We inspect and film power lines, bridges and quarries, and we build our own field equipment. Our crews need a long-range hexacopter of the 950 mm class with a three-axis camera gimbal. It works far from the pilot, so it must find its own way home if the radio link fails. Crews change cameras and lenses in the field and must be able to rebalance the gimbal there with one small hand tool. The craft rides assembled, propellers on, on a shelf in the van. It flies in dry weather from 0 to 40 °C, in sun and dust, and lands on hard, level ground.

Our workshop has turning, milling, sheet cutting and bending, welding, routing, thermoforming and several kinds of 3D printing. Suppliers cast, mould, extrude, lay up composites and assemble electronics for us.

| Need | Target or limit |
|---|---|
| Camera | 0.9 kg, 1/4-20 tripod thread |
| Between opposite rotor axes | 950 mm |
| Over the turning propellers | at most 1,500 mm |
| Height | at most 530 mm |
| Mass ready to fly, without camera | 7.1 kg |
| Supply | 22.2 V packs, to suit our chargers |
| Hover with camera | 18 minutes at about 1.1 kW |
| Full thrust | at least 1.8 times take-off weight |
| Pan | endless |
| Roll | 40° either way |
| Tilt | 25° up, and straight down held with the nose 25° up |
| Touchdown | 1 m/s, with no damage to craft or camera |
| Heading error in hover | at most 5° |
| Number | 40 a year |
| Parts and shop time | €6,000 each |

**Design reasoning**

**What flying and landing ask**

The mass goal and the camera make 8.0 kg at take-off. My tally of packs, motors and metal comes to about 8.2 kg without the camera, so I size everything for 9.1 kg, or 89 N, and return to that goal at the end.

In flight, each arm carries its rotor's full thrust. Landing is harder. At 1 m/s I estimate a peak of 450 N on a front wheel and 260 N on the tail wheel, which stands further out. A drop test must confirm both.

**Rotors and energy**

With 475 mm between neighbouring motors, 15-inch propellers leave about 90 mm between their sweeps. Blade sums give 32 N for 0.68 N m at 6,600 rpm. Six give 192 N, 2.16 times the weight. Hover needs about 0.31 N m from each motor. A bought 4116 outrunner, rated at 0.6 N m with 0.8 peak, drives each propeller directly, so full thrust is for bursts only.

At full thrust a rotor takes 470 W at the shaft. Hover takes 6 × 470 × (14.8/32)^1.5 = 890 W, or 1.1 kW from the packs at 80% efficiency. One 10 Ah pack would save 1.25 kg but gives only 12 minutes. Two hold 444 Wh, and 80% of that lasts 19 minutes.

Slung under the hub, the packs would push the gimbal down and raise the craft by about 71 mm, to 543 mm, which is too high. They go on top of the arms, either side of the dome.

**Arms, hub and legs**

The span is 1,335 mm with the propellers on, so folding joints would buy nothing. The arms are fixed carbon tubes, 25 × 23 × 410 mm. Aluminium tubes of that size would add 208 g. Full thrust bends an arm about 1.9 mm (32 N at 385 mm beyond clamps 50 mm apart, 70 GPa). The tail wheel's 260 N acts 364 mm beyond the outer clamp: 95 N m, or 224 MPa in the tube.

Each arm is held at radii 40 and 90 between two hub plates 30 mm apart. Carbon sheet 2 mm thick would match the in-plane stiffness of 1.52 mm 7075 and weigh a quarter less. The aluminium is cheap stock and cuts quickly on the laser, so the cost aim decides for it here and in the trays, legs and gimbal mount. I pay in mass.

Three truss legs, each a pair of 2.28 mm plates, stand under alternate arms. Their wheels roll toward and away from the hub, so the feet can spread at touchdown instead of snagging. They are no help in pushing the craft about. I estimate that a leg buckles near 900 N.

**Keeping the picture still**

Geared drives would put backlash in the picture. One type of hollow-shaft motor, 0.35 N m rated and 0.6 peak, drives all three axes directly. With balance within 5 mm, roll holds 1.8 kg and needs 0.09 N m; tilt needs 0.06. Pan turns roughly 0.023 kg m², so peak torque reaches 360°/s in about a quarter of a second.

Endless pan needs a slip ring. Three motors draw 4.5 A at most, which three 2 A ways carry each way. The pan motor's base turns with the arm, so its phases don't cross the ring.

The camera hangs far ahead of the roll motor. On the motor's own bearings, 16.5 mm apart, the 1.8 kg on the roll axis would load the rear one with about 150 N. A 40 × 50 mm bearing at the barrel's mouth widens the base to 28.5 mm and cuts that to about 80 N. On the tilt axis, a small bearing opposite the motor carries the other end of the cradle.

Five clamped slides balance the camera. Four wing screws and a thumb screw need only fingers; the yoke and post take one 2.5 mm key. Six silicone balls isolate the gimbal, each with an anti-drop pin.

**A place for the compass**

In the satellite puck, the compass would sit about 85 mm from a pack's terminals, which are 14 mm apart and carry 25 A. That gives 2×10⁻⁷ × 25 × 0.014 / 0.085² = 9.7 µT, half of a 20 µT level earth field. At 400 mm it is about 0.4 µT, near 1°. The compass therefore goes inside the tail leg. The supply pairs in the arms are twisted.

**How the pieces are made**

Forty craft a year pay for no moulds beyond a simple forming tool.

- Sheet metal parts are laser-cut 7075, except the propellers' top plates, which are 5052.
- Clamps, pods and gimbal parts are milled or turned 6061, with 5 mm corners in the large pockets of the pan arm and the post.
- Propeller hubs are milled 7075, and wheel axles are sawn and tapped stainless bar.
- The dome is vacuum-formed 1.5 mm ASA with 3° of draft; a laid-up shell would cost far more handwork.
- Decks and the pan cover are routed phenolic laminate.
- Lead clamps are milled acetal, and the aerial and compass mounts are printed nylon.
- Pads are cut from foam or rubber sheet.
- The distribution board is etched in four layers of heavy copper.

Tubes, blades, motors, bearings and electronics are bought.

**Wiring**

The most the craft draws is 197 A, 99 A a pack, through 120 A plugs. These plugs are the only isolators. Each arm has its own fuse; a main fuse would drop the whole craft. Two dipoles under the hub serve the control receiver, and a whip under the tail arm serves telemetry. With the link lost, the flight controller returns by satellite and lands.

Three leads cross the roll joint. Two of them hang in loops, with 139 and 129 mm free before their common tie. Those lengths must be set before the tie is closed, or a short lead may pull tight within the roll range. The thicker one passes within 1 mm of the post, so it must get a chafe sleeve there before release.

**Assembly and service**

The hub is screwed together first. Each arm, with pod and motor already on, slides into slack clamps until its notch meets a pin, and is tightened. Board, deck, legs, trays, rail, aerials and dome follow. The gimbal is built aside and hung by four screws. Packs and propellers go on last. A propeller comes off with two screws. An arm's plug can be reached with the dome off.

**Against the brief**

The model still has the short legs, and too wide a head on the wing screw of the cradle's right-hand tube; the changes below are yet to be drawn in.

- Camera: met. 0.9 kg, on a 1/4-20 screw.
- Size: met. 950 mm between axes, about 1,335 over the propellers against 1,500, 472 high against 530 (502 once the legs are lengthened for touchdown).
- Riding assembled in the van: open. Nothing in the model holds the gimbal still with the power off, so a travel strap or lock must be added.
- Mass: missed, at about 8.2 kg against 7.1. Carbon plates would recover only part of that. Flying on one pack would bring it to 6.95 kg but cut hover to 12 minutes and put up to 197 A through one 120 A plug, so I ask the buyer before release: is 8.2 kg acceptable for the full flight time?
- Supply: met, 22.2 V.
- Hover: to be tested; 19 minutes at 1.1 kW calculated.
- Thrust: to be tested; 2.16 times the weight calculated.
- Pan and roll: met. Endless, and 45° either way against 40°. On the ground the cradle's tubes meet the floor at about 11° of roll; on the longer legs they clear it.
- Tilt: missed. Drive and stops allow 30° up and 120° down, but the wing screw on the cradle's right-hand tube, if it ends up lying across, can meet the yoke from about 100° down. Its axis passes about 5 mm from the yoke, so before release it needs a head at most 8 mm across.
- Touchdown: missed with the carriage right down, otherwise to be tested. The level cradle's tubes clear the floor by 18 mm. With the carriage slid right down to balance a camera, its cheeks clear the floor by 13 mm, and a wing screw left upright by only 8. I expect the frame to sink 7; the give of the silicone balls comes on top. That leaves 1 mm for balls 12 mm high, so the upright screw will strike the floor. With the camera tilted 27° down, that screw reaches 114 mm below the tilt axis, which stands only 110 mm up. Before release the legs must be 30 mm longer, with the wheels at the same radii: 140 − 114 − 7 leaves 19 mm, more than the balls' whole height, but the legs' buckling load must be worked out again. The thin crowns of the root clamps, 2.5 mm thick, are pushed with up to 1.9 kN at the inner clamp and 2.2 kN at the outer; their stress has to be worked out before release.
- Heading: to be tested. I expect about 3°, mostly from the tilt encoder's magnet at one pan angle. Steel in the ground also disturbs a compass this low.
- Field rebalancing: met, with one key.
- Return on link loss, and sun, dust and temperature: to be tested.
- Cost at 40 a year: not costed; parts and shop time are still to be added up against the €6,000. Aluminium sheet, the formed dome, bought tubes and one gimbal motor type serve it.

design.py (build123d, millimetres) builds the pieces and their assembly, and ends with product, the parts list, where each made piece names the folder of its shop programs. Its other words: bodies: what moves as one, the first standing still; joins: how the copies of a body hold; joints: a tree, each at 0 in the pose drawn; cables: drawn only; order: each copy with the way it comes from, and how far; show: about six seconds of the product at work; yearly: how many are made in a year; spec: the ratings, loads, sizes and flows of such a product; drives: what moves each axis; tools: tool points with their payload; balances: it walks, flies, swims or balances; tolerances: datums, sizes and fits that matter, by piece. Part 1 of 4:

FILE: design.py
"""Long-range carbon hexacopter, 950 mm class, with a three-axis brushless camera gimbal.

Craft axes: x forward along the nose arm, y to the left, z up from the floor.
"""
import functools
from math import atan, atan2, cos, degrees, hypot, pi, radians, sin, sqrt, tan

from build123d import *


# ---------------------------------------------------------------- threads
PITCH = {2.5: 0.45, 3: 0.5, 4: 0.7, 5: 0.8, 6: 1, 6.35: 1.27}
CLEAR = {2.5: 2.8, 3: 3.3, 4: 4.4}
RUN_OUT = 3  # pitches of plain hole under a blind thread
WASHER_T = 0.8  # ISO 7089 M4
PRESS, SLIP, LEAD_IN = 0.02, 0.03, 0.5  # a dowel's hole under and over size; the chamfer of a bore's mouth

# ---------------------------------------------------------------- airframe
HEADING = 240  # of the nose arm
ARM_COUNT = 6
ARM_STEP = 360 // ARM_COUNT
MOTOR_R = 475
ARM_Z = 376
TUBE_D, TUBE_WALL, ARM_LENGTH = 25, 1, 410
TUBE_PLAY, TUBE_EDGE = 0.05, 0.4  # carbon tubes are ground under size and chamfered
ARM_ROOT_R = 33
SHEET = 2  # laminate of the deck and the pan cover
HUB_T, TRAY_T, MOUNT_T, LEG_T = 1.52, 1.52, 1.9, 2.28

CLAMP_W, CLAMP_T, CLAMP_H, CLAMP_GAP, CLAMP_EDGE = 38, 7, 15, 0.8, 1.5
KEY_PIN = (2, 6)  # stands out of a clamp into the tube, which it clocks and sets in length
CLAMP_BOLT_Y = 15.5
ROOT_CLAMP_R = (40, 90)
HUB_LOW_Z, HUB_TOP_Z = ARM_Z - CLAMP_H - HUB_T, ARM_Z + CLAMP_H
HUB_D, HUB_OPENING = 195, 68
HUB_PORT_D, HUB_PORT_R, HUB_PORT_BORE, HUB_PORT_RIM = 26, 72, 22, 31  # with its grommet
HUB_WINDOW, HUB_WINDOW_R, HUB_WINDOW_CORNER = (36, 28), 65, 7
OUTLET, OUTLET_ANGLE, OUTLET_SCREW_Y = (6, 14), 270, 10.5  # the gimbal's socket under the hub
SPACER_R, SPACER_ANGLES = 52, (30, 150, 210, 330)
POST_R, POST_INNER_R, POST_W, POST_THREAD = 92.5, 89, 7, 7.5

DOME_TOP, DOME_WALL, DOME_BLEND = 472, 1.5, 3
DOME_RIBS = [(84, 433), (87.5, 431.5), (89.5, 426), (92.5, 424), (94, 418.5), (96.5, 416.5), (100, 396)]  # radius, height
DOME_SKIRT_R, DOME_SKIRT_Z, DOME_RIM_Z, DOME_DRAFT = 102, 393.5, 361, 3
DOME_NOTCH = 28
DOME_SCREW_ANGLES, DOME_WASHER = (90, 150, 210, 270), 1  # screws on soft washers

# ---------------------------------------------------------------- motor pods
POD_D, POD_LOW, POD_TOP, POD_EDGE, POD_FLAT = 60, -11.5, 12, 1.5, 31
POD_BORE, POD_FLOOR, POD_PORT_D, POD_DRAIN_D, POD_DRAIN_X = 56, 1.5, 18, 3.3, -22  # the port passes the arm's plug
SOCKET_D, SOCKET_END, SOCKET_SEAT = 27.6, -74, ARM_ROOT_R + ARM_LENGTH - MOTOR_R
LUG_X, LUG_L, LUG_W, LUG_LOW, RIB_LOW, RIB_BLEND = (-63, -45), 7, 12, -20.5, -14, 5.7
PINCH_Z, SLIT, SLIT_END = -17.5, 2.4, -36
POD_PIN, POD_PIN_X = (2.5, 28), -39  # through socket and tube: it sets the motor upright and keeps the pod on
CAP_SEAT, CAP_H, CAP_PLAY = 57, 7, 0.08
CAP_WEB, CAP_RECESS, CAP_CENTRE_D, CAP_VENT_D, CAP_VENT_R = 2, 49, 10, 9, 17.5
CAP_RIM, CAP_LUG_W, CAP_CORNER = 1.5, 7, 3.5  # the rim is milled thin between the screws' lugs
CAP_SCREW_ANGLES, CAP_SCREW_DROP = (0, 120, 240), 4
ESC, ESC_X, ESC_PAD = (36, 24, 8), 2, 1
PHASE_X, PHASE_Y, PHASE_Z, PHASE_D, PHASE_GRIP = (-15.6, -10.8, -6), 4, 10.1, 3.5, 7  # three 3.5 mm bullet sockets on the speed controller
PHASE_LOOP_X = 5  # the leads lie in a loop round here, and pay out as the cap is lifted

# 4116 outrunner: four M3 on a 25 circle, propeller seat with two M3 12 apart round a 4 pilot
MOTOR_D, MOTOR_H, MOTOR_BASE_D, MOTOR_BASE_H, MOTOR_PCD = 46.4, 34, 42, 4, 25
MOTOR_SHAFT, MOTOR_SEAT_D, MOTOR_PROP_X = 4, 18, 6
STATOR_D, AIR_GAP, MAGNET_T = 41, 0.3, 1.4
MOTOR_STACK, MOTOR_STACK_Z, MOTOR_COIL, MOTOR_TUBE_D, MOTOR_BEARING_Z = 16, 9, 3, 13, (0, 23)
BEARINGS = {684: (4, 5.6, 6, 9, 4), 688: (8, 10.6, 11, 16, 5), 6800: (10, 12.9, 13.3, 19, 5), 6708: (40, 44.6, 45, 50, 6)}  # bore, ring faces, outside, width

# ---------------------------------------------------------------- propellers
PROP_D, FULL_RPM = 381, 6600
BLADE_PHASES = (19, 89, 33, 86, 14, 15)  # of each rotor's first blade, from the product's x axis
BLADE_BOLT_R, ROOT_W, ROOT_T = 24, 14, 4
BLADE_BUSH_D = 5  # bonded in the root; the bolt clamps hub, bush and top plate metal to metal
TANG_W, TANG_PLAY, TANG_END, ROOT_HEEL, TANG_EDGE = 8, 0.04, 10, 20, 0.4  # a tang on each root lies in a slot of the hub, which sets the blade within 0.3 degrees
TANG_ROOM, TANG_CORNER = 0.5, 1.75  # at both ends of the tang, so that only the bolt sets the radius
# radius, leading edge ahead of the bolt's line, chord, pitch in degrees, thickness
BLADE_ROWS = [(42, 6.5, 21, 12, 3.6), (55, 6, 35, 17, 3.2), (100, 5.4, 26.5, 15, 2.2), (145, 4.7, 18, 12.5, 1.5), (190, 4, 10, 10, 0.9)]
ROOT_END, BLADE_RISE, BLADE_EDGE = 32, 2.5, 0.3
CAMBER, CAMBER_AT = 0.04, 0.4  # NACA 44 sections: 32 N for 0.68 N m at full speed
WINGLET = [(5.2, 2), (5.2, 4), (-13.5, 22.5), (-16, 22.5), (-7.2, 1.5), (-12.5, -12), (-10, -12)]  # ahead, up
WINGLET_T, WINGLET_CANT = 1, 3
PROP_HUB_T, PROP_ARM_W, PROP_CORE_D, PROP_BLEND, PROP_PLATE_T = 3, 11, 26, 5, 1.9

# ---------------------------------------------------------------- legs
LEG_ARMS, TAIL_ARM = (1, 3, 5), 3
LEG_R, LEG_LEAN = 360, 16.6
LEG_HEAD, LEG_WINDOW, LEG_CLAMP_X, LEG_SHOULDER = (50, 40), (29, 20), 20, 23
WHEEL_D, WHEEL_W, WHEEL_HUB_D, AXLE_D = 70, 24, 32, 5
LEG_LENGTH = (ARM_Z - LEG_HEAD[1] / 2 - WHEEL_D / 2) / cos(radians(LEG_LEAN))
RUNGS = [39 + 69 * k for k in range(4)]  # from the axle
LEG_FOOT_W, LEG_KNEE_W, LEG_RAIL, RUNG_W, LEG_CORNER = 13, 30, 5.3, 9, 1.8

# ---------------------------------------------------------------- batteries, trays and rail
PACK, PACK_Y, PACK_CORNER = (170, 74, 63), 143, 10
TRAY_CLAMP_R = 171
TRAY_L, TRAY_IN, TRAY_OUT, TRAY_CORNER = 224, 96, 184, 6
TRAY_BAY, TRAY_WINDOW, TRAY_WINDOW_X = 84, (38, 36), 45  # the windows end 6 short of the clamps' holes
STRAP_W, STRAP_T, STRAP_X = 20, 1.2, 13
GRIP, GRIP_WELL_D = (164, 58, 6), 9  # under the whole pack; two low screw heads lie 4.3 deep in its wells
INLET, INLET_AT, INLET_SCREW_Y, INLET_POLE_Y = (12, 24), (-102, 115.5), 15.5, 6  # AS120 socket for a pack
PACK_Z = HUB_TOP_Z + TRAY_T + GRIP[2]
RAIL_D, RAIL_LENGTH, RAIL_Z = 16, 370, 347.5
RAIL_PLUG_D, RAIL_PLUG_L, RAIL_PLUG_EDGE = 13.9, 16, 0.5
RAIL_X, RAIL_SCREW_Y = TRAY_CLAMP_R * cos(radians(ARM_STEP)), TRAY_CLAMP_R * sin(radians(ARM_STEP))
HANGER_H = 8

# ---------------------------------------------------------------- under the dome
BOARD_R, BOARD_T, BOARD_CORNER, BOARD_LIFT = 58, 1.6, 20, 20  # a hexagon with a side toward each arm
BOARD_EAR, BOARD_EAR_CORNER = (71, 36), 3  # reach and width of the two ears for the packs' terminals
BOARD_Z = HUB_TOP_Z + HUB_T + BOARD_LIFT
# XT60IPW-M, lying on top of the board with its mouth out over the rim, where finger and thumb take the plug
ARM_SOCKET_R, ARM_PINS, ARM_PIN_HOLE = 44, (-3.6, 3.6, 0), 2.7  # plus, minus and signal
ARM_SIGNAL, ARM_ANCHOR = (3.65, 1, 2), (6, 6.75, 1.7, 0.6)  # the slots' places ahead of the pins, and their sizes
ARM_PLUG, ARM_SOCKET_X, ARM_PLUG_IN, ARM_PLUG_GRIP = (8.4, 15.5), (-0.95, 16.35), 7.5, 10
ARM_LOOP_R = 11.5  # the leads' bow round the board's rim lets the plug draw out
TWIST_R, TWIST_PITCH, TWIST_TURNS = 50, 90, 4  # in the tube the supply pair is twisted round the signal lead, so that its field cancels
PACK_STUDS, PACK_PAD_GAP = (5, 4), 14  # the packs' leads are bolted on: plus by M5, minus by M4, so that they can't be crossed
TERMINAL, TERMINAL_SCREW_Z, TERMINAL_PITCH, TERMINAL_HOLE = (7, 9, 10), -6, 2.54, 1.6  # right-angle brass terminals under the board's ears
RING_T, RING_BARREL, RING_NECK, RING_REACH, RING_OFFSET = 1, 6.4, 7, 16, 3  # a crimped ring terminal for 10 AWG; its lead lies that far off the bearing face
PACK_LEAD_D, LEAD_GRIP_D = 5, 4.7  # a clamp under the lower port squeezes both leads, and takes any pull
LEAD_CLAMP_T, LEAD_CLAMP_H, LEAD_CLAMP_SCREW_Y, LEAD_BAR = 8.5, 10, 17.5, (5.5, 24)
CONTROL_HEADER, GIMBAL_HEADER = (0, 52), (0, -53)  # both clear of the deck
DECK, DECK_CORNER, DECK_LIFT, DECK_DAMPER_D = (104, 92), 10, 15, 5.5
DECK_NOTCH = (13, 28)  # open fore and aft, for air to the converters
DECK_SLEEVE_D, DECK_FLANGE = 4, 1.6  # the dampers' flanges, squeezed from 2
DECK_Z = BOARD_Z + BOARD_T + DECK_LIFT + DECK_FLANGE
AUTOPILOT, RADIO, RADIO_Y = (45.5, 32.5, 18.5), (40, 20, 9), 32
PUCK_D, PUCK_H, SHELF_X, SHELF_LIFT = 46, 10, 32, 20
SHELF_Z = DECK_Z + SHEET + SHELF_LIFT

# ---------------------------------------------------------------- aerials
AERIAL_R, AERIAL_HOLE, AERIAL_FOOT, COAX_D = 87.5, 6, (8, 4), 1.2  # each snaps into a hole and has its own coaxial lead
CONTROL_AERIAL, CONTROL_AERIAL_ANGLES = (4, 58), (160, 260)  # two 2.4 GHz dipoles hang under the hub, over the pan link's sweep
WHIP, WHIP_R, WHIP_LEAD_ANGLE, WHIP_TIE_R = (1, 170), 260, 200, (135, 215)  # a quarter wave at 433 MHz under the tail arm, outside that sweep
WHIP_MOUNT, WHIP_WALL, WHIP_SADDLE_Z = (14, 13, 26), 2, -6  # length, width and drop under the arm's axis

# ---------------------------------------------------------------- compass
COMPASS_RUNG, COMPASS_DROP = RUNGS[2], 16  # inside the tail leg, under its third rung, far from the board's and the packs' currents
COMPASS, COMPASS_PLAY = (16, 20, 6), 0.2
COMPASS_FLOOR, COMPASS_WALL, COMPASS_RIM, COMPASS_EYE = 2, 1.6, 2.5, (6.4, 10)  # its mount's eye lies round the rung's spacer
COMPASS_KEY = (20, 2)  # length and depth of the key in the leg's window, which sets the compass level
COMPASS_LEAD_D, COMPASS_LEAD_X, COMPASS_ARM_TIE_R, COMPASS_LEG_TIES = 2, -4, 300, (10, 50)  # the leg's ties stand so far above its top rung
LEAD_PITCH = (COAX_D + COMPASS_LEAD_D) / 2  # from the hub to the whip, its lead and the compass's lie side by side

# ---------------------------------------------------------------- gimbal
ROLL_POSE, TILT_POSE = -6, 12
ROLL_Z, TILT_X = 110, 91
ROLL_RANGE, TILT_RANGE = (-45, 45), (-30, 120)
STOP_PIN = (3, 10)  # on each of the two axes it meets the end of a notch, 2 to 4 degrees past the range
CARRIER_DROP, CARRIER_BAND = 20, 12
DAMPER_R, DAMPER_NECK, DAMPER_H, DAMPER_LOBE_D, DAMPER_LIP = 66, 7, 12, 14, 1.5  # the damped plate sways clear of the cross rail
DAMPER_PIN_D, DAMPER_PIN_HEAD = 3, (10, 1)  # its head and washer can't pass the plates' holes
GIMBAL_PLATE_D, GIMBAL_PLATE_OPENING, SPOKE_W = 56, 22, (26, 12)
CARRIER_Z = HUB_LOW_Z - CARRIER_DROP - MOUNT_T
GIMBAL_PLATE_Z = CARRIER_Z + MOUNT_T + DAMPER_H

# 4114 hollow-shaft gimbal motor: four M3 on a 22 square at both faces, pilot 14
DRIVE_D, DRIVE_H, DRIVE_BASE_H, DRIVE_TOP, DRIVE_SQUARE = 47, 33, 7, 4.5, 22
DRIVE_PILOT, DRIVE_BORE, DRIVE_LEAD_R = 14, 6.5, 18.5
DRIVE_STACK, DRIVE_STACK_Z, DRIVE_COIL, DRIVE_TUBE_D, DRIVE_BEARING_Z = 14, 10.5, 2.5, 23, (5.5, 22)
BARREL_D, BARREL_BORE, BARREL_FLOOR, BARREL_DEPTH, LEAD_HOLE = 53, 49, 3, DRIVE_H - 1, 6
PILOT_BORE, FLANGE_T, MILL_R = DRIVE_PILOT + 0.1, 3.5, 5
BASE_PILOT, BASE_PILOT_H = MOTOR_BASE_D + 0.05, 1  # a step in each barrel's floor centres the motor
DRIVE_CLIP, DRIVE_GROOVE, DRIVE_SHAFT_END = 1, (9.6, 1.1), 2.8  # DIN 471 10 x 1 under the lower bearing: the gimbal hangs on it

PAN_HUB_D, PAN_HUB_H, PAN_HUB_BORE, PAN_HUB_PORT_D, PAN_HUB_PORT_Z = 37, 24, 25, 8, 13
PAN_LOW_Z, PAN_BEAM_W, PAN_BEAM_H = 261, 20, 33
PAN_SEAT = GIMBAL_PLATE_Z - PAN_HUB_H - DRIVE_H - PAN_LOW_Z
PAN_CEILING = PAN_SEAT - BARREL_FLOOR
PAN_BEAM_L, PAN_CHANNEL_W, PAN_PORT_D, PAN_PORT_Z = 99.5, 15, 9, 16.5
PAN_TRAVEL, SLIDE_FRONT, SLIDE_PLAY = 40, -30, 0.2  # the post draws back to balance a camera about the pan axis
SLIDE_WALL, SLIDE_END, SLIDE_GROOVE, SLIDE_CORNER, SLIDE_THREAD, SLIDE_NOSE = 2.5, 13, 10, 3.5, 9, 1
SLIDE_SCREW_X, SLIDE_SCREW_Z, PAN_POST_SCREW_Z = (-38, -52), 26, (6, 26.5)
SLIP_RING_SCREW_Y, SLIP_RING_HOLE, LOBE_R, LOBE_D = 9.3, 8, 22.5, 8
SLIP_RING_STUB, SLIP_RING_TOP, SLIP_RING_SLEEVE = 4.5, 14, 8  # a soft sleeve on the stub drives the rotor and lets it float

COLUMN_X, COLUMN_W, COLUMN_T = -100, 40, 34
COLUMN_H = PAN_LOW_Z + PAN_BEAM_H - ROLL_Z
COLUMN_WALL, COLUMN_WEB, LEDGE_H, LEDGE_W, LEDGE_Z, LEDGE_SCREW_Y = 2, 2.5, 4, 6, (86, 134), 12
COVER_T, COLUMN_LOBE_D, COLUMN_LOBE_Z = 1.21, 6, (57.5, 149.5)  # a metal cover, screwed down both sides, closes the post against twist
COLUMN_GROMMET, COLUMN_GROMMET_D = (-11, 71), 10
VENT, VENT_X, VENT_Z = (14, 3.4), -12, [24 + 6.5 * k for k in range(5)]
RECEIVER_PORT, VIDEO_PORT, COLUMN_PORT_D = (-12, 34), (0, 152), 5
ROLL_SPIGOT_D, ROLL_SPIGOT_H = 12, 2
ROLL_SKIRT, ROLL_NOTCH, ROLL_PIN_Z = 11, (5, 3), 9  # the barrel runs on over the flange, and is notched below for the stop pin
ROLL_SEAT, ROLL_JOURNAL, ROLL_FLOAT = 50.01, 40.01, 0.5  # the output bearing, a 6708, 40 x 50 x 6: lightly pressed on the flange; it slides in the barrel, clear of the shoulder
ROLL_FLANGE_WELL = 20
ROLL_FACE_X = COLUMN_X + BARREL_FLOOR + DRIVE_H

YOKE_X, YOKE_T, YOKE_H = -53, 10, 28
YOKE_BACK_Y, YOKE_Y, YOKE_SPLAY, YOKE_END_X, YOKE_CORNER = 96, 110, 24, 16, 15
LAP_T, LAP_X, LAP_SCREW_X, LAP_SCREW_Z, LAP_EDGE = 5.5, -6, 8, 8, 3.5
LAP_PIN, LAP_PIN_X, LAP_PIN_Z = (3, 10), 1, 10  # two dowels set each arm to the bar
TIE, TIE_X, TIE_Y, TILT_LEAD_D = (2.5, 1), (24, 54), 70, 3  # ties keep the tilt motor's lead under the yoke, clear of the cradle
VIDEO_LEAD_D, LOOM_AT, LOOM_HEADING, LOOM_TAIL = 4, (-19, 31, 166), (2, 0, -1), 7  # a white tie gathers the video lead and the tilt motor's over the yoke
YOKE_SCREW_Y, YOKE_SLOT, YOKE_GROOVE, YOKE_GROOVE_Y = 17, 14, (58, 9, 0.8), 56
YOKE_CHANNEL_W, YOKE_CHANNEL_DEPTH, YOKE_CHANNEL_Y = 6.5, 22, 31
ROLL_FLANGE_D, ROLL_FLANGE_LIP, HEAD_BORE = 44, 2, 6
ARM_POCKET, ARM_POCKET_X, ARM_POCKET_R = (38, 22, 7.5), -51, 3.5
TILT_FACE_Y, TILT_CAP_T, TILT_CAP_DISH_D, TILT_CAP_DISH = 97, 4.5, 34, 0.6
TILT_CAP_ROOM_D, TILT_CAP_ROOM, TILT_CAP_SINK_D, TILT_CAP_SINK = 39, 2.2, 5, 1.5
IDLER_BOSS, IDLER_RELIEF_D, IDLER_RELIEF, IDLER_PUSH_D = 3, 13, 2, 9  # the bearing is pushed out through the boss
IDLER_SEAT, IDLER_JOURNAL, IDLER_FLOAT = 15.99, 7.98, 0.5  # a 688 bearing, 8 x 16 x 5: lightly pressed outside; the journal slides, and floats either way
IDLER_COLLAR, TILT_PIN_R, TILT_NOTCH_W = 3, 13.5, 4.5  # the hub's collar is notched for the stop pin

CRADLE_Y = (84, -95)  # the two upright tubes
CRADLE_TUBE_D, CRADLE_TUBE_TOP, CRADLE_TUBE_L, GLUE_PLAY = 12, 6, 98, 0.1
END_PIN, END_PIN_INSET = (2, 16), 3  # across each tube's end, so that a slack carriage can't slide off
HUB_BOSS_D, HUB_BOSS_END, TILT_FLANGE_D, IDLER_GAP = 22, 9, 38, 1.5
ROD_D, ROD_X, ROD_Z = 10, 20, -26
SIDE_L, SIDE_IN, SIDE_OUT, SIDE_H, EAR_X, EAR_Y, EAR_SCREW_Y, EAR_BLEND = 54, 9, 3, 13, 9, 12.5, 9.3, 3.5
ROD_SEAT = 10  # the rods bottom in the side clamps, which sets the span
ROD_LENGTH = CRADLE_Y[0] - CRADLE_Y[1] + 2 * (ROD_SEAT - SIDE_IN)
CHEEK_Y, CHEEK_T, CHEEK_TOP, CHEEK_LOW, CHEEK_ARCH, CHEEK_ARCH_TOP = 33.5, 10, -6, -41, 22, -13
CHEEK_PINCH_Z, CHEEK_SCREW_X = -36, 18
BASE_X, BASE_W, BASE_TOP, BASE_WINDOW = (-24, 40), 77, 5, (46, 36)
DOVETAIL_Z, DOVETAIL_W, DOVETAIL_ANGLE, DOVETAIL_PLAY, LOCK_AT = -1, 58.6, 60, 0.3, (3, 2)
PLATE_X, PLATE_TOP, PLATE_LAND, PLATE_NOSE = (-62, 42), 8, 0.5, (2, 1)
PLATE_TRAVEL, CATCH_AT, CATCH_PIN, CATCH_GROOVE = 30, (0, 23), (3, 3), (3.4, 3.5)  # safety catch: a sprung pin in a closed groove ends the travel both ways
PLATE_POCKET, PLATE_POCKET_X, PLATE_SKIN = (85, 38), -3, 4
CAMERA_SLOT, CAMERA_SLOT_X, CAMERA_SCREW_X, CAMERA_SCREW_L = (72, 6.6), -4, -54, 9.5  # the 1/4-20 screw stands 4.5 above the pads, as ISO 1222 asks
NOTCH_X, NOTCH_W, NOTCH_Y = [-57 + 7 * k for k in range(6)], 3.6, 21.5
PLATE_GROOVE_X, PLATE_GROOVE = -12, (3.4, 1)
CAMERA_PAD, CAMERA_PAD_X, CAMERA_PAD_Y = (46, 16, 1), (15, -37), 13.5
VIDEO_SOCKET_AT = (-SIDE_L / 2 - 5, 43, -12.5)  # on the back of the left cheek, below the plate's way
LOCK_LENGTH, CAMERA_KG = 12, 0.9
SENSOR, SENSOR_Z = (22, 16, 5), -3
RECEIVER, RECEIVER_AT = (16, 48, 12), (-12, 70)
CONVERTER, CONVERTER_AT = (31, 30, 16), (35.5, -37)
TRANSMITTER, TRANSMITTER_Z = (30, 56, 12), 109

FOOT = (Align.CENTER, Align.CENTER, Align.MIN)
HEAD = (Align.CENTER, Align.CENTER, Align.MAX)


# ================================================================ places on the pieces
def polar(r, angle, across=0):
    """A point at that radius and angle, set off sideways by across."""
    a = radians(angle)
    return (r * cos(a) - across * sin(a), r * sin(a) + across * cos(a))


def facing(point, normal):
    """A place whose z axis points out of a face."""
    return Plane(origin=point, z_dir=normal).location


def square(side):
    return [(x * side / 2, y * side / 2) for x, y in ((1, 1), (-1, 1), (-1, -1), (1, -1))]


def leg_point(along, across=0):
    """A point of the leg, measured up from the axle."""
    x, y = polar(along - LEG_LENGTH, 90 - LEG_LEAN, -across)
    return (x, y - LEG_HEAD[1] / 2)


def skirt_inside(z):
    """Inner radius of the dome's skirt."""
    return DOME_SKIRT_R + (DOME_SKIRT_Z - z) * tan(radians(DOME_DRAFT)) - DOME_WALL / cos(radians(DOME_DRAFT))


def post_face(z):
    """Radius of a hub post's sloping face, whose corners touch the skirt."""
    return sqrt(skirt_inside(z) ** 2 - (POST_W / 2) ** 2)


def flank(z):
    """Half width of the camera plate's dovetail."""
    return DOVETAIL_W / 2 - (z - DOVETAIL_Z) / tan(radians(DOVETAIL_ANGLE))


ARM_ANGLES = [ARM_STEP * k for k in range(ARM_COUNT)]
GAP_ANGLES = [a + ARM_STEP // 2 for a in ARM_ANGLES]
HUB_BOLTS = [polar(r, a, s * CLAMP_BOLT_Y) for a in ARM_ANGLES for r in ROOT_CLAMP_R for s in (1, -1)]
HUB_POSTS = [polar(POST_R, a) for a in GAP_ANGLES]
SPACERS = [polar(SPACER_R, a) for a in SPACER_ANGLES]
PACK_PORT_ANGLES = (150, 210)
PACK_POLES = (PACK_PAD_GAP / 2, -PACK_PAD_GAP / 2)  # plus and minus, across each port
TERMINAL_R = HUB_PORT_R - RING_OFFSET - TERMINAL[0] / 2
TERMINAL_PINS = [(x * TERMINAL_PITCH, y * TERMINAL_PITCH) for x in (-1, 1) for y in (-1, 0, 1)]
PACK_PADS = [[[polar(TERMINAL_R + x, a, across + y) for x, y in TERMINAL_PINS] for across in PACK_POLES] for a in PACK_PORT_ANGLES]
LEAD_CLAMP_SCREWS = [(LEAD_CLAMP_T / 2, s * LEAD_CLAMP_SCREW_Y) for s in (1, -1)]
LEAD_CLAMP_HOLES = [polar(HUB_PORT_R + x, a, y) for a in PACK_PORT_ANGLES for x, y in LEAD_CLAMP_SCREWS]
LEAD_BAR_SCREW = facing((LEAD_CLAMP_T, 0, -LEAD_CLAMP_H / 2), (1, 0, 0))
AERIAL_PORTS = [polar(AERIAL_R, a) for a in (*CONTROL_AERIAL_ANGLES, WHIP_LEAD_ANGLE)]
WHIP_PORT, COMPASS_PORT = ((AERIAL_PORTS[2][0], AERIAL_PORTS[2][1] + s * LEAD_PITCH / 2) for s in (-1, 1))
COMPASS_LEAD_ANGLE = -degrees(2 * LEAD_PITCH / (TUBE_D + COAX_D))  # round the tail arm, from its underside
OUTLET_SCREWS = [polar(HUB_PORT_R, OUTLET_ANGLE, s * OUTLET_SCREW_Y) for s in (1, -1)]
SKIRT_NORMAL = (cos(radians(DOME_DRAFT)), 0, sin(radians(DOME_DRAFT)))
DOME_SCREW = facing((post_face(ARM_Z), 0, ARM_Z - DOME_RIM_Z), SKIRT_NORMAL) * Pos(0, 0, DOME_WALL + skirt_inside(ARM_Z) - post_face(ARM_Z))
CAP_SCREWS = [facing((*polar(POD_D / 2, a), POD_TOP - CAP_SCREW_DROP), (*polar(1, a), 0)) for a in CAP_SCREW_ANGLES]
PINCH_SCREWS = [facing((x, LUG_W / 2, PINCH_Z), (0, 1, 0)) for x in LUG_X]
POD_PIN_ENDS = [facing((POD_PIN_X, s * SOCKET_D / 2, 0), (0, s, 0)) for s in (1, -1)]
MOTOR_HOLES = [polar(MOTOR_PCD / 2, a) for a in (45, 135, 225, 315)]
CAP_VENTS = [polar(CAP_VENT_R, a) for a in (0, 90, 180, 270)]
BLADE_ANGLES = (0, 120, 240)
BLADE_BOLTS = [polar(BLADE_BOLT_R, a) for a in BLADE_ANGLES]
PROP_SCREWS = [(MOTOR_PROP_X, 0), (-MOTOR_PROP_X, 0)]
LEG_BOLTS = [(x, y) for x in (-LEG_CLAMP_X, LEG_CLAMP_X) for y in (-CLAMP_BOLT_Y, CLAMP_BOLT_Y)]
LEG_SCREWS = [leg_point(s) for s in (0, *RUNGS)]
COMPASS_AT = leg_point(COMPASS_RUNG - COMPASS_DROP)
TRAY_BOLTS = [(x, y - PACK_Y) for a in (ARM_STEP, 2 * ARM_STEP) for x, y in (polar(TRAY_CLAMP_R, a, s * CLAMP_BOLT_Y) for s in (1, -1))]
INLET_SCREWS = [(INLET_AT[0], INLET_AT[1] - PACK_Y + s * INLET_SCREW_Y) for s in (1, -1)]
SHELF_SCREWS = [(SHELF_X, 0), (-SHELF_X, 0)]
DAMPERS = [polar(DAMPER_R, a) for a in ARM_ANGLES]
DRIVE_HOLES = square(DRIVE_SQUARE)
SLIP_RING_SCREWS = [(0, SLIP_RING_SCREW_Y), (0, -SLIP_RING_SCREW_Y)]
PAN_COVER_SCREWS = [(0, LOBE_R), (0, -LOBE_R)]
SLIDE_SCREWS = [facing((x, -PAN_CHANNEL_W / 2, SLIDE_SCREW_Z), (0, -1, 0)) for x in SLIDE_SCREW_X]
SLIDE_END_SCREWS = [facing((COLUMN_X, 0, z), (-1, 0, 0)) for z in PAN_POST_SCREW_Z]
COLUMN_END_SCREWS = [(s * x, y) for x, y in ((LOBE_R, 0), ((COLUMN_W - LOBE_D) / 2, COLUMN_H - LOBE_D / 2)) for s in (1, -1)]
COLUMN_SIDE_SCREWS = [(s * (COLUMN_W - COLUMN_LOBE_D) / 2, y) for y in COLUMN_LOBE_Z for s in (1, -1)]
COLUMN_COVER_SCREWS = COLUMN_END_SCREWS + COLUMN_SIDE_SCREWS
COLUMN_TOP_SCREWS = [(0, z + PAN_LOW_Z - ROLL_Z) for z in PAN_POST_SCREW_Z]
COLUMN_TOP_PORT = (0, PAN_PORT_Z + PAN_LOW_Z - ROLL_Z)
CONTROLLER_SCREWS = [(s * LEDGE_SCREW_Y, z) for s in (1, -1) for z in LEDGE_Z]
LAP_SCREWS = [(LAP_SCREW_X - TILT_X, s * LAP_SCREW_Z) for s in (1, -1)]
LAP_PINS = [(LAP_PIN_X - TILT_X, s * LAP_PIN_Z) for s in (1, -1)]
PAN_HUB_PORT = facing((0, -PAN_HUB_D / 2, PAN_HUB_PORT_Z), (0, -1, 0))
ROLL_PIN = facing((0, -ROLL_FLANGE_D / 2, ROLL_PIN_Z), (0, -1, 0))
ROLL_PIN_DEPTH, TILT_PIN_DEPTH = STOP_PIN[1] - (BARREL_D - ROLL_FLANGE_D) / 2, STOP_PIN[1] - IDLER_GAP - IDLER_COLLAR
ROLL_SHOULDER = ROLL_FLOAT + BEARINGS[6708][4]
TILT_CAP_SCREWS = [(0, LOBE_R), polar(LOBE_R, 210), polar(LOBE_R, 330)]
TILT_SEAT = TILT_FACE_Y + DRIVE_H - YOKE_Y
TILT_LEAD = (0, BARREL_D / 2, TILT_SEAT - BASE_PILOT_H - LEAD_HOLE / 2 - 0.5)
BASE_SCREWS = [(x, y) for x in (-CHEEK_SCREW_X, CHEEK_SCREW_X) for y in (-CHEEK_Y, CHEEK_Y)]
PLATE_SHIFT = 0.01 - DOVETAIL_PLAY / 2  # the lock screw presses the plate against the far flank


# ================================================================ features
def hole(d, depth):
    Cylinder(d / 2, depth, align=HEAD, mode=Mode.SUBTRACT)


def blind_thread(d, depth):
    hole(d, depth)
    hole(d - PITCH[d], depth + RUN_OUT * PITCH[d])


def mouth(d, size=LEAD_IN):
    """The lead-in of a bore."""
    Cone(d / 2, d / 2 + size, size, align=HEAD, mode=Mode.SUBTRACT)


def holes(points, d):
    """Round holes in the open sketch."""
    with Locations(*points):
        Circle(d / 2, mode=Mode.SUBTRACT)


def turned(profile):
    """A closed outline of (radius, z), turned about z in the open part."""
    with BuildSketch(Plane.XZ) as section:
        Polygon(*profile, align=None)
    revolve(section.sketch, Axis.Z)


def near(vertices, points, reach=0.5):
    return [v for v in vertices if any(hypot(v.X - x, v.Y - y) < reach for x, y in points)]


def at_radius(vertices, r):
    return [v for v in vertices if abs(hypot(v.X, v.Y) - r) < 0.01]


# ================================================================ hub and arms
def make_hub_plate():
    """The lower plate; turned over, it is the upper one, with a port above the gimbal's socket."""
    with BuildPart() as plate:
        with BuildSketch():
            Circle(HUB_D / 2)
            Circle(HUB_OPENING / 2, mode=Mode.SUBTRACT)
            with PolarLocations(HUB_WINDOW_R, ARM_COUNT):
                RectangleRounded(*HUB_WINDOW, HUB_WINDOW_CORNER, mode=Mode.SUBTRACT)
            holes([polar(HUB_PORT_R, a) for a in GAP_ANGLES if a != OUTLET_ANGLE], HUB_PORT_D)
            with PolarLocations(HUB_PORT_R, 1, OUTLET_ANGLE):
                RectangleRounded(OUTLET[0] + 0.4, OUTLET[1] + 0.4, 1, mode=Mode.SUBTRACT)
            holes(OUTLET_SCREWS, CLEAR[2.5])
            holes(HUB_BOLTS + HUB_POSTS + SPACERS + LEAD_CLAMP_HOLES, CLEAR[3])
            holes([polar(AERIAL_R, s * a) for a in CONTROL_AERIAL_ANGLES for s in (1, -1)], AERIAL_HOLE)
        extrude(amount=HUB_T)
    return plate.part


def clamp_half(bolt_hole):
    """The tube runs along x and the bolts along z."""
    with BuildPart() as clamp:
        with BuildSketch(Plane.YZ):
            with Locations((0, (CLAMP_H + CLAMP_GAP / 2) / 2)):
                RectangleRounded(CLAMP_W, CLAMP_H - CLAMP_GAP / 2, CLAMP_EDGE)
            Circle(TUBE_D / 2, mode=Mode.SUBTRACT)
        extrude(amount=CLAMP_T / 2, both=True)
        with Locations((0, CLAMP_BOLT_Y, CLAMP_H), (0, -CLAMP_BOLT_Y, CLAMP_H)):
            hole(bolt_hole, CLAMP_H)
    return clamp.part


def make_tube_clamp():
    return clamp_half(CLEAR[3])


def make_tapped_clamp():
    """Screwed fast to its plate from one side; the bolts of the plain half enter from the other."""
    with BuildPart() as clamp:
        add(clamp_half(3))
        with Locations((0, 0, CLAMP_H)):
            hole(KEY_PIN[0] - PRESS, CLAMP_H)
    return clamp.part


def make_hub_post():
    low, top = ARM_Z - CLAMP_H, ARM_Z + CLAMP_H
    with BuildPart() as post:
        with BuildSketch(Plane.XZ):
            Polygon((POST_INNER_R - POST_R, -CLAMP_H), (post_face(low) - POST_R, -CLAMP_H), (post_face(top) - POST_R, CLAMP_H), (POST_INNER_R - POST_R, CLAMP_H), align=None)
        extrude(amount=POST_W / 2, both=True)
        with Locations(facing((0, 0, CLAMP_H), (0, 0, 1)), facing((0, 0, -CLAMP_H), (0, 0, -1))):
            blind_thread(3, POST_THREAD)
        with Locations(facing((post_face(ARM_Z) - POST_R, 0, 0), SKIRT_NORMAL)):
            hole(3, 2 * POST_W)  # for the dome
    return post.part


def tube(d, length):
    """Roll-wrapped carbon tube along x."""
    r, bore, end = (d - TUBE_PLAY) / 2, d / 2 - TUBE_WALL, length / 2
    with BuildPart() as part:
        with BuildSketch():
            Polygon((-end, bore), (end, bore), (end, r - TUBE_EDGE), (end - TUBE_EDGE, r), (TUBE_EDGE - end, r), (-end, r - TUBE_EDGE), align=None)
        revolve(axis=Axis.X)
    return part.part


def make_arm():
    """A notch in the root for the hub's pin; cross holes for a leg's pin and for the pod's."""
    middle = ARM_ROOT_R + ARM_LENGTH / 2
    with BuildPart() as arm:
        add(tube(TUBE_D, ARM_LENGTH))
        with BuildSketch():
            with Locations((ARM_ROOT_R - middle, 0)):
                SlotCenterToCenter(2 * (ROOT_CLAMP_R[0] - ARM_ROOT_R), KEY_PIN[0] + TUBE_PLAY)
                Circle(KEY_PIN[0])  # flared mouth
        extrude(amount=TUBE_D, mode=Mode.SUBTRACT)
        for r, d in ((LEG_R - LEG_CLAMP_X, KEY_PIN[0] + TUBE_PLAY), (MOTOR_R + POD_PIN_X, POD_PIN[0])):
            with Locations(facing((r - middle, TUBE_D / 2, 0), (0, 1, 0))):
                hole(d, TUBE_D)
    return arm.part


def dome_section(wall=0):
    """The dome's whole section, less wall, with its rim at y = 0; the skirt runs on below the rim."""
    run_on = 20
    side = [*DOME_RIBS, (DOME_SKIRT_R, DOME_SKIRT_Z), (DOME_SKIRT_R + (DOME_SKIRT_Z - DOME_RIM_Z + run_on) * tan(radians(DOME_DRAFT)), DOME_RIM_Z - run_on)]
    side = [(r, z - DOME_RIM_Z) for r, z in side]
    other = [(-r, z) for r, z in side]
    with BuildSketch() as section:
        with BuildLine():
            ThreePointArc(other[0], (0, DOME_TOP - DOME_RIM_Z), side[0])
            Polyline(*side, *other[::-1])
        make_face()
        fillet([v for v in section.vertices() if v.Y > 0], DOME_BLEND)
        if wall:
            offset(amount=-wall)
    return section.sketch


def make_dome():
    with BuildPart() as dome:
        with BuildSketch(Plane.XZ):
            add(dome_section())
            add(dome_section(DOME_WALL), mode=Mode.SUBTRACT)
            Rectangle(DOME_TOP, DOME_TOP, align=(Align.MIN, Align.MIN), mode=Mode.INTERSECT)
        revolve(axis=Axis.Z)
        for angle in ARM_ANGLES[:3]:  # notches over the arms
            with BuildSketch(Plane.YZ.rotated((0, 0, angle))):
                SlotCenterToCenter(2 * (ARM_Z - DOME_RIM_Z), DOME_NOTCH, rotation=90)
            extrude(amount=2 * DOME_SKIRT_R, both=True, mode=Mode.SUBTRACT)
        with Locations(*[Rot(0, 0, a) * DOME_SCREW * Pos(0, 0, 1) for a in DOME_SCREW_ANGLES]):
            hole(CLEAR[3], DOME_WALL + 2)
    return dome.part


def socket_section():
    with BuildSketch() as section:
        Circle(SOCKET_D / 2)
        Rectangle(LUG_W, -LUG_LOW, align=(Align.CENTER, Align.MAX))
        fillet([v for v in at_radius(section.vertices(), SOCKET_D / 2) if v.Y < -1], RIB_BLEND)
    return section.sketch


def make_motor_pod():
    """The motor's axis is z; the arm comes in along x at z = 0."""
    r, corner = POD_D / 2, (-POD_D / 2, POD_FLAT / 2)
    touch = polar(r, 180 - 2 * degrees(atan(POD_FLAT / POD_D)))
    with BuildPart() as pod:
        with BuildSketch(Plane.XY.offset(POD_LOW)):
            with BuildLine():
                ThreePointArc(touch, (r, 0), (touch[0], -touch[1]))
                Polyline(touch, corner, (corner[0], -corner[1]), (touch[0], -touch[1]))
            make_face()
        extrude(amount=POD_TOP - POD_LOW)
        chamfer(pod.edges().group_by(Axis.Z)[0].sort_by(Axis.X)[1:], POD_EDGE)
        with BuildSketch(Plane.YZ.offset(SOCKET_END)):
            add(socket_section())
        extrude(amount=-r - SOCKET_END)
        with BuildSketch(Plane.XY.offset(RIB_LOW)):  # two lugs are left of the rib
            with Locations((SOCKET_END, 0)):
                Rectangle(-r - SOCKET_END, SOCKET_D, align=(Align.MIN, Align.CENTER))
            with Locations(*[(x, 0) for x in LUG_X]):
                Rectangle(LUG_L, SOCKET_D, mode=Mode.SUBTRACT)
        extrude(amount=LUG_LOW - RIB_LOW, mode=Mode.SUBTRACT)
        with Locations((0, 0, POD_TOP)):
            hole(POD_BORE, POD_TOP - POD_LOW - POD_FLOOR)
            hole(CAP_SEAT, CAP_H)
        with Locations((POD_DRAIN_X, 0, 0)):
            hole(POD_DRAIN_D, -POD_LOW)
        with Locations(facing((SOCKET_END, 0, 0), (-1, 0, 0))):
            hole(TUBE_D, SOCKET_SEAT - SOCKET_END)
            hole(POD_PORT_D, -SOCKET_END - POD_BORE / 2 + 2)
            mouth(TUBE_D)
        with Locations(POD_PIN_ENDS[0]):
            hole(POD_PIN[0], SOCKET_D)
        with BuildSketch():
            with Locations((SOCKET_END, 0)):
                SlotOverall(2 * (SLIT_END - SOCKET_END), SLIT)
        extrude(amount=LUG_LOW, mode=Mode.SUBTRACT)
        with Locations(*PINCH_SCREWS):
            hole(CLEAR[2.5], LUG_W / 2)
            hole(2.5, LUG_W)
        with Locations(*CAP_SCREWS):
            hole(CLEAR[2.5], 3)
    return pod.part


def cap_relief():
    """Inside the cap's rim, round the three lugs."""
    with BuildSketch() as relief:
        Circle((CAP_SEAT - CAP_PLAY) / 2 - CAP_RIM)
        with PolarLocations(CAP_RECESS / 2 + CAP_LUG_W / 2, len(CAP_SCREW_ANGLES)):
            Circle(CAP_LUG_W / 2, mode=Mode.SUBTRACT)
        fillet(relief.vertices(), CAP_CORNER)
    return relief.sketch


def make_pod_cap():
    r, lead = (CAP_SEAT - CAP_PLAY) / 2, 0.3
    with BuildPart() as cap:
        turned([(CAP_CENTRE_D / 2, POD_TOP), (r, POD_TOP), (r, POD_TOP - CAP_H + lead), (r - lead, POD_TOP - CAP_H), (CAP_RECESS / 2, POD_TOP - CAP_H), (CAP_RECESS / 2, POD_TOP - CAP_WEB), (CAP_CENTRE_D / 2, POD_TOP - CAP_WEB)])
        with BuildSketch(Plane.XY.offset(POD_TOP - CAP_H)):
            add(cap_relief())
        extrude(amount=CAP_H - CAP_WEB, mode=Mode.SUBTRACT)
        with BuildSketch(Plane.XY.offset(POD_TOP)):
            with Locations(*MOTOR_HOLES):
                Circle(CLEAR[3] / 2)
            with Locations(*CAP_VENTS):
                Circle(CAP_VENT_D / 2)
        extrude(amount=-CAP_WEB, mode=Mode.SUBTRACT)
        with Locations(*CAP_SCREWS):
            hole(2.5, (POD_D - CAP_RECESS) / 2 + 1)
    return cap.part


# ================================================================ propellers
def aerofoil(r, lead, chord, pitch, thick):
    """A section of the blade: back, tail, belly and round nose."""
    run = Vector(0, -chord, -chord * tan(radians(pitch)))
    up = Vector(0, run.Z, -run.Y)

    def skin(f, side):
        half = 5 * thick * (0.2969 * sqrt(f) - 0.126 * f - 0.3516 * f ** 2 + 0.2843 * f ** 3 - 0.1036 * f ** 4) + f * BLADE_EDGE / 2
        rise = CAMBER * (1 - ((f - CAMBER_AT) / (CAMBER_AT if f < CAMBER_AT else 1 - CAMBER_AT)) ** 2)
        return Vector(r, lead, BLADE_RISE) + run * f + up * rise + up.normalized() * side * half

    shares = [0.02, 0.1, 0.3, 0.6, 1]
    back, belly = ([skin(f, side) for f in shares] for side in (1, -1))
    return Face(Wire([Edge.make_spline(back, parameters=shares), Edge.make_line(back[-1], belly[-1]), Edge.make_spline(belly[::-1], parameters=[1 - f for f in shares[::-1]]), Edge.make_three_point_arc(belly[0], skin(0, 0), back[0])]))


def beyond_winglet(inset, reach=40):
    """All that lies outboard of a face of the winglet; both halves of the winglet cant outward."""
    x, cant = PROP_D / 2 - inset, reach * tan(radians(WINGLET_CANT))
    with BuildPart() as wedge:
        with BuildSketch(Plane.XZ):
            Polygon((x, BLADE_RISE), (x + cant, BLADE_RISE - reach), (x + reach / 2, BLADE_RISE - reach), (x + reach / 2, BLADE_RISE + reach), (x + cant, BLADE_RISE + reach), align=None)
        extrude(amount=1.5 * reach, both=True)
    return wedge.part


def winglet():
    with BuildPart() as fin:
        with BuildSketch(Plane.YZ.offset(PROP_D / 2)):
            Polygon(*WINGLET, align=None)
        extrude(amount=3 * WINGLET_T, both=True)
        add(beyond_winglet(WINGLET_T), mode=Mode.INTERSECT)
        add(beyond_winglet(0), mode=Mode.SUBTRACT)
    return fin.part

def tang():
    with BuildPart() as key:
        with Locations((TANG_END, 0, 0)):
            Box(ROOT_HEEL - TANG_END, TANG_W - TANG_PLAY, ROOT_T, align=(Align.MIN, Align.CENTER, Align.MIN))
        chamfer(key.edges().filter_by(Axis.Z).group_by(Axis.X)[0], TANG_CORNER - TANG_ROOM)
        chamfer(key.edges().filter_by(Axis.X).group_by(Axis.Z)[0], TANG_EDGE)
    return key.part


@functools.cache
def make_blade_ccw():
    """The rotor's axis is z; the blade points along x and leads with +y."""
    neck = Face(Wire.make_polygon([(ROOT_END, s * ROOT_W / 2, z) for s, z in ((1, ROOT_T), (-1, ROOT_T), (-1, 0), (1, 0))]))
    with BuildPart() as blade:
        loft([neck, *(aerofoil(*row) for row in BLADE_ROWS)], ruled=True)
        with BuildSketch() as root:
            with Locations((ROOT_HEEL, 0)):
                Rectangle(ROOT_END - ROOT_HEEL, ROOT_W, align=(Align.MIN, Align.CENTER))
            chamfer(root.vertices().group_by(Axis.X)[0], TANG_CORNER)
            holes(BLADE_BOLTS[:1], BLADE_BUSH_D + GLUE_PLAY)
        extrude(amount=ROOT_T)
        add(tang())
        add(winglet())
    return blade.part


def make_blade_cw():
    with BuildPart() as blade:
        add(mirror(make_blade_ccw(), Plane.XZ, mode=Mode.PRIVATE))
    return blade.part


def prop_star():
    with BuildSketch() as star:
        Circle(PROP_CORE_D / 2)
        with PolarLocations(BLADE_BOLT_R / 2, len(BLADE_ANGLES)):
            SlotCenterToCenter(BLADE_BOLT_R, PROP_ARM_W)
        fillet(at_radius(star.vertices(), PROP_CORE_D / 2), PROP_BLEND)
        holes(BLADE_BOLTS + PROP_SCREWS, CLEAR[3])
    return star.sketch


def prop_boss():
    """The star, cut back to the heels of the three roots."""
    with BuildSketch() as boss:
        add(prop_star())
        with PolarLocations(ROOT_HEEL - TANG_ROOM, len(BLADE_ANGLES)):
            Rectangle(BLADE_BOLT_R, 2 * ROOT_W, align=(Align.MIN, Align.CENTER), mode=Mode.SUBTRACT)
    return boss.sketch


def tang_slot():
    with BuildSketch() as slot:
        with Locations((TANG_END - TANG_ROOM, 0)):
            RectangleRounded(BLADE_BOLT_R - TANG_END, TANG_W, TANG_CORNER, align=(Align.MIN, Align.CENTER))
    return slot.sketch


def make_propeller_hub():
    with BuildPart() as hub:
        extrude(prop_star(), amount=PROP_HUB_T)
        with BuildSketch(Plane.XY.offset(PROP_HUB_T)):
            add(prop_boss())
            with PolarLocations(0, len(BLADE_ANGLES)):
                add(tang_slot(), mode=Mode.SUBTRACT)
        extrude(amount=ROOT_T)
        with Locations((0, 0, PROP_HUB_T + ROOT_T)):
            hole(MOTOR_SHAFT, PROP_HUB_T + ROOT_T)
    return hub.part


def make_hub_top_plate():
    with BuildPart() as plate:
        extrude(prop_star(), amount=PROP_PLATE_T)
    return plate.part


# ================================================================ legs
def leg_half_width(along):
    return (LEG_FOOT_W + (LEG_KNEE_W - LEG_FOOT_W) * along / RUNGS[-1]) / 2


def make_leg_plate():
    """The arm's axis is x; y is up."""
    under = -LEG_HEAD[1] / 2
    inner = LEG_SHOULDER - LEG_RAIL / cos(radians(LEG_LEAN))
    with BuildPart() as plate:
        with BuildSketch() as outline:
            RectangleRounded(*LEG_HEAD, 2)
            Polygon(*[leg_point(s, leg_half_width(s)) for s in (0, RUNGS[-1])], (LEG_SHOULDER, under), (-LEG_SHOULDER, under), *[leg_point(s, -leg_half_width(s)) for s in (RUNGS[-1], 0)], align=None)
            with Locations(leg_point(0)):
                Circle(LEG_FOOT_W / 2)
            with BuildSketch(mode=Mode.SUBTRACT) as windows:
                Rectangle(*LEG_WINDOW)
                edge = lambda s, side: leg_point(s, side * (leg_half_width(s) - LEG_RAIL))
                for low, high in zip(RUNGS, RUNGS[1:]):
                    low, high = low + RUNG_W / 2, high - RUNG_W / 2
                    Polygon(edge(low, -1), edge(low, 1), edge(high, 1), edge(high, -1), align=None)
                Polygon(edge(RUNGS[-1] + RUNG_W / 2, -1), edge(RUNGS[-1] + RUNG_W / 2, 1), (inner, under), (-inner, under), align=None)
                fillet(windows.vertices(), LEG_CORNER)
            holes(LEG_BOLTS + LEG_SCREWS, CLEAR[3])
        extrude(amount=LEG_T)
    return plate.part


def make_wheel_axle():
    with BuildPart() as axle:
        Cylinder(AXLE_D / 2, 2 * CLAMP_H)
        chamfer(axle.edges().filter_by(GeomType.CIRCLE), 0.3)
        with Locations(facing((0, 0, CLAMP_H), (0, 0, 1)), facing((0, 0, -CLAMP_H), (0, 0, -1))):
            blind_thread(3, POST_THREAD)
    return axle.part


# ================================================================ trays and rail
def make_battery_tray():
    """The origin lies under the middle of the left pack; turned over, it is the right tray."""
    with BuildPart() as tray:
        with BuildSketch() as outline:
            with Locations((0, (TRAY_IN + TRAY_OUT) / 2 - PACK_Y)):
                Rectangle(TRAY_L, TRAY_OUT - TRAY_IN)
            for side, edge, length in ((-1, TRAY_IN, TRAY_BAY), (1, TRAY_OUT, 2 * STRAP_X + STRAP_W + 6)):  # bays for the dome and the straps
                y, depth = side * PACK[1] / 2, abs(edge - PACK_Y) - PACK[1] / 2
                bay = [(-length / 2, y), (length / 2, y), (length / 2 + 2 * depth, y + side * depth), (-length / 2 - 2 * depth, y + side * depth)]
                Polygon(*bay[::side], align=None, mode=Mode.SUBTRACT)
            fillet(outline.vertices(), TRAY_CORNER)
            with Locations((TRAY_WINDOW_X, 0), (-TRAY_WINDOW_X, 0)):  # the bridge between them takes the straps' pull
                RectangleRounded(*TRAY_WINDOW, TRAY_CORNER, mode=Mode.SUBTRACT)
            with Locations((INLET_AT[0], INLET_AT[1] - PACK_Y)):
                RectangleRounded(INLET[0] + 0.4, INLET[1] + 0.4, 2, mode=Mode.SUBTRACT)
            holes(TRAY_BOLTS, CLEAR[3])
            holes(INLET_SCREWS, CLEAR[2.5])
        extrude(amount=TRAY_T)
    return tray.part


def pad(length, width, thick):
    with BuildPart() as part:
        with BuildSketch():
            RectangleRounded(length, width, 2)
        extrude(amount=thick)
    return part.part


def make_grip_pad():
    """Lies as its tray does."""
    with BuildPart() as grip:
        with BuildSketch():
            RectangleRounded(*GRIP[:2], TRAY_CORNER)
            with Locations((TRAY_WINDOW_X, 0), (-TRAY_WINDOW_X, 0)):
                RectangleRounded(*TRAY_WINDOW, TRAY_CORNER, mode=Mode.SUBTRACT)
            holes([(x, y) for x, y in TRAY_BOLTS if abs(x) < GRIP[0] / 2], GRIP_WELL_D)
        extrude(amount=GRIP[2])
    return grip.part


def make_cross_rail():
    with BuildPart() as rail:
        add(tube(RAIL_D, RAIL_LENGTH))
        with Locations((RAIL_SCREW_Y, 0, RAIL_D / 2), (-RAIL_SCREW_Y, 0, RAIL_D / 2)):
            hole(CLEAR[3], RAIL_D)
    return rail.part


def make_rail_plug():
    """Bonded into the rail, where it takes the screw's squeeze."""
    with BuildPart() as plug:
        Cylinder(RAIL_PLUG_D / 2, RAIL_PLUG_L)
        chamfer(plug.edges().filter_by(GeomType.CIRCLE), RAIL_PLUG_EDGE)
        with Locations(facing((0, RAIL_PLUG_D / 2, 0), (0, 1, 0))):
            hole(CLEAR[3], RAIL_PLUG_D)
    return plug.part


def rail_hanger(side):
    """Hangs under an arm's clamp; the rail crosses it askew."""
    with BuildPart() as hanger:
        with BuildSketch():
            RectangleRounded(CLAMP_T, CLAMP_W, CLAMP_EDGE)
            holes([(0, -CLAMP_BOLT_Y), (0, CLAMP_BOLT_Y)], CLEAR[3])
            holes([(0, 0)], 3)
        extrude(amount=-HANGER_H)
        with Locations(facing((0, 0, RAIL_Z - ARM_Z + CLAMP_H), (*polar(1, 90 - side * ARM_STEP), 0))):
            Cylinder(RAIL_D / 2, CLAMP_W, mode=Mode.SUBTRACT)
    return hanger.part


def make_rail_hanger_left():
    return rail_hanger(1)


def make_rail_hanger_right():
    return rail_hanger(-1)


# ================================================================ under the dome
def board_outline():
    with BuildSketch() as outline:
        RegularPolygon(BOARD_R, ARM_COUNT, major_radius=False, rotation=ARM_STEP / 2)
        fillet([v for v in outline.vertices() if v.X > -1], BOARD_CORNER)
        with Locations(*[Rot(0, 0, a) for a in PACK_PORT_ANGLES]):
            Rectangle(*BOARD_EAR, align=(Align.MIN, Align.CENTER))
        fillet([v for v in outline.vertices() if v.X < -BOARD_R / 2], BOARD_EAR_CORNER)
    return outline.sketch


def arm_socket_legs(play=0):
    """The pattern of an XT60IPW-M, about the middle of its two pins; the mouth looks along x."""
    with BuildSketch() as legs:
        with Locations(*[(0, y) for y in ARM_PINS[:2]]):
            Circle((ARM_PIN_HOLE - play) / 2)
        with Locations((ARM_SIGNAL[0], 0)):
            SlotOverall(ARM_SIGNAL[2] - play, ARM_SIGNAL[1] - play, rotation=90)
        with Locations(*[(ARM_ANCHOR[0], s * ARM_ANCHOR[1]) for s in (1, -1)]):
            SlotOverall(ARM_ANCHOR[2] - play, ARM_ANCHOR[3] - play)
    return legs.sketch


def make_distribution_board():
    with BuildPart() as board:
        with BuildSketch():
            add(board_outline())
            holes(SPACERS, 3.2)
            holes([pin for pair in PACK_PADS for pole in pair for pin in pole], TERMINAL_HOLE)
            with PolarLocations(ARM_SOCKET_R, ARM_COUNT):
                add(arm_socket_legs(), mode=Mode.SUBTRACT)
        extrude(amount=BOARD_T)
    return board.part


def make_lead_clamp():
    """Hangs under the lower plate at z = 0; the port's axis is z, and x points outward."""
    with BuildPart() as clamp:
        with BuildSketch():
            with Locations((LEAD_CLAMP_T / 2, 0)):
                SlotCenterToCenter(2 * LEAD_CLAMP_SCREW_Y, LEAD_CLAMP_T, rotation=90)
            holes([(0, y) for y in PACK_POLES], LEAD_GRIP_D)
            holes(LEAD_CLAMP_SCREWS, 3)
        extrude(amount=-LEAD_CLAMP_H)
        with Locations(LEAD_BAR_SCREW):
            hole(CLEAR[3], LEAD_CLAMP_T)
    return clamp.part


def make_lead_bar():
    """In the lead clamp's axes. Its screw draws it onto the clamp, which sets the squeeze."""
    with BuildPart() as bar:
        with BuildSketch():
            RectangleRounded(*LEAD_BAR, 1, align=(Align.MAX, Align.CENTER))
            holes([(0, y) for y in PACK_POLES], LEAD_GRIP_D)
        extrude(amount=-LEAD_CLAMP_H)
        with Locations(LEAD_BAR_SCREW):
            hole(3, LEAD_CLAMP_T + LEAD_BAR[0])
    return bar.part


def make_aerial_mount():
    """Bonded under the tail arm, whose axis is x; the whip snaps into its floor."""
    length, width, drop = WHIP_MOUNT
    with BuildPart() as mount:
        with BuildSketch(Plane.YZ):
            Circle(TUBE_D / 2 + WHIP_WALL)
            Rectangle(width, drop, align=(Align.CENTER, Align.MAX))
            with Locations((0, WHIP_SADDLE_Z)):
                Rectangle(2 * TUBE_D, TUBE_D, align=(Align.CENTER, Align.MIN), mode=Mode.SUBTRACT)
            Circle(TUBE_D / 2, mode=Mode.SUBTRACT)
            with Locations((0, HUB_T - drop)):
                Rectangle(width - 2 * WHIP_WALL, drop - HUB_T - TUBE_D / 2 - WHIP_WALL, align=(Align.CENTER, Align.MIN), mode=Mode.SUBTRACT)
        extrude(amount=length / 2, both=True)
        with Locations((0, 0, HUB_T - drop)):
            hole(AERIAL_HOLE, HUB_T)
    return mount.part


def make_compass_mount():
    """In the tail leg's axes, with the plate's inner face at z = 0. The spacer places it, and the key in the window clocks it."""
    top = COMPASS_RUNG - RUNG_W / 2 - LEG_CORNER
    pocket = [size + 2 * COMPASS_PLAY for size in COMPASS[:2]]
    flank_at = lambda s, side: leg_point(s, side * (leg_half_width(s) - LEG_RAIL - COMPASS_PLAY))
    with BuildPart() as mount:
        with BuildSketch():
            with Locations(COMPASS_AT):
                RectangleRounded(*[size + 2 * COMPASS_WALL for size in pocket], 2 + COMPASS_WALL)
            SlotCenterPoint(leg_point(COMPASS_RUNG - COMPASS_DROP / 2), leg_point(COMPASS_RUNG), COMPASS_EYE[1])
        extrude(amount=COMPASS_FLOOR + COMPASS_RIM)
        with BuildSketch(Plane.XY.offset(COMPASS_FLOOR)):
            with Locations(COMPASS_AT):
                RectangleRounded(*pocket, 2)
        extrude(amount=COMPASS_RIM, mode=Mode.SUBTRACT)
        chamfer(mount.faces().sort_by(Axis.Z)[-1].inner_wires()[0].edges(), LEAD_IN)
        with BuildSketch() as key:
            Polygon(flank_at(top - COMPASS_KEY[0], -1), flank_at(top - COMPASS_KEY[0], 1), flank_at(top, 1), flank_at(top, -1), align=None)
            fillet(key.vertices(), LEG_CORNER)
        extrude(amount=-COMPASS_KEY[1])
        chamfer(mount.edges().group_by(Axis.Z)[0], LEAD_IN)
        with Locations(facing((*leg_point(COMPASS_RUNG), 0), (0, 0, -1))):
            hole(COMPASS_EYE[0], COMPASS_FLOOR + COMPASS_RIM)
            mouth(COMPASS_EYE[0])
    return mount.part


def make_avionics_deck():
    with BuildPart() as deck:
        with BuildSketch():
            RectangleRounded(*DECK, DECK_CORNER)
            holes(SPACERS, DECK_DAMPER_D)
            holes(SHELF_SCREWS, CLEAR[3])
            with Locations((-DECK[0] / 2, 0), (DECK[0] / 2, 0)):
                RectangleRounded(2 * DECK_NOTCH[0], DECK_NOTCH[1], 3, mode=Mode.SUBTRACT)
        extrude(amount=SHEET)
    return deck.part
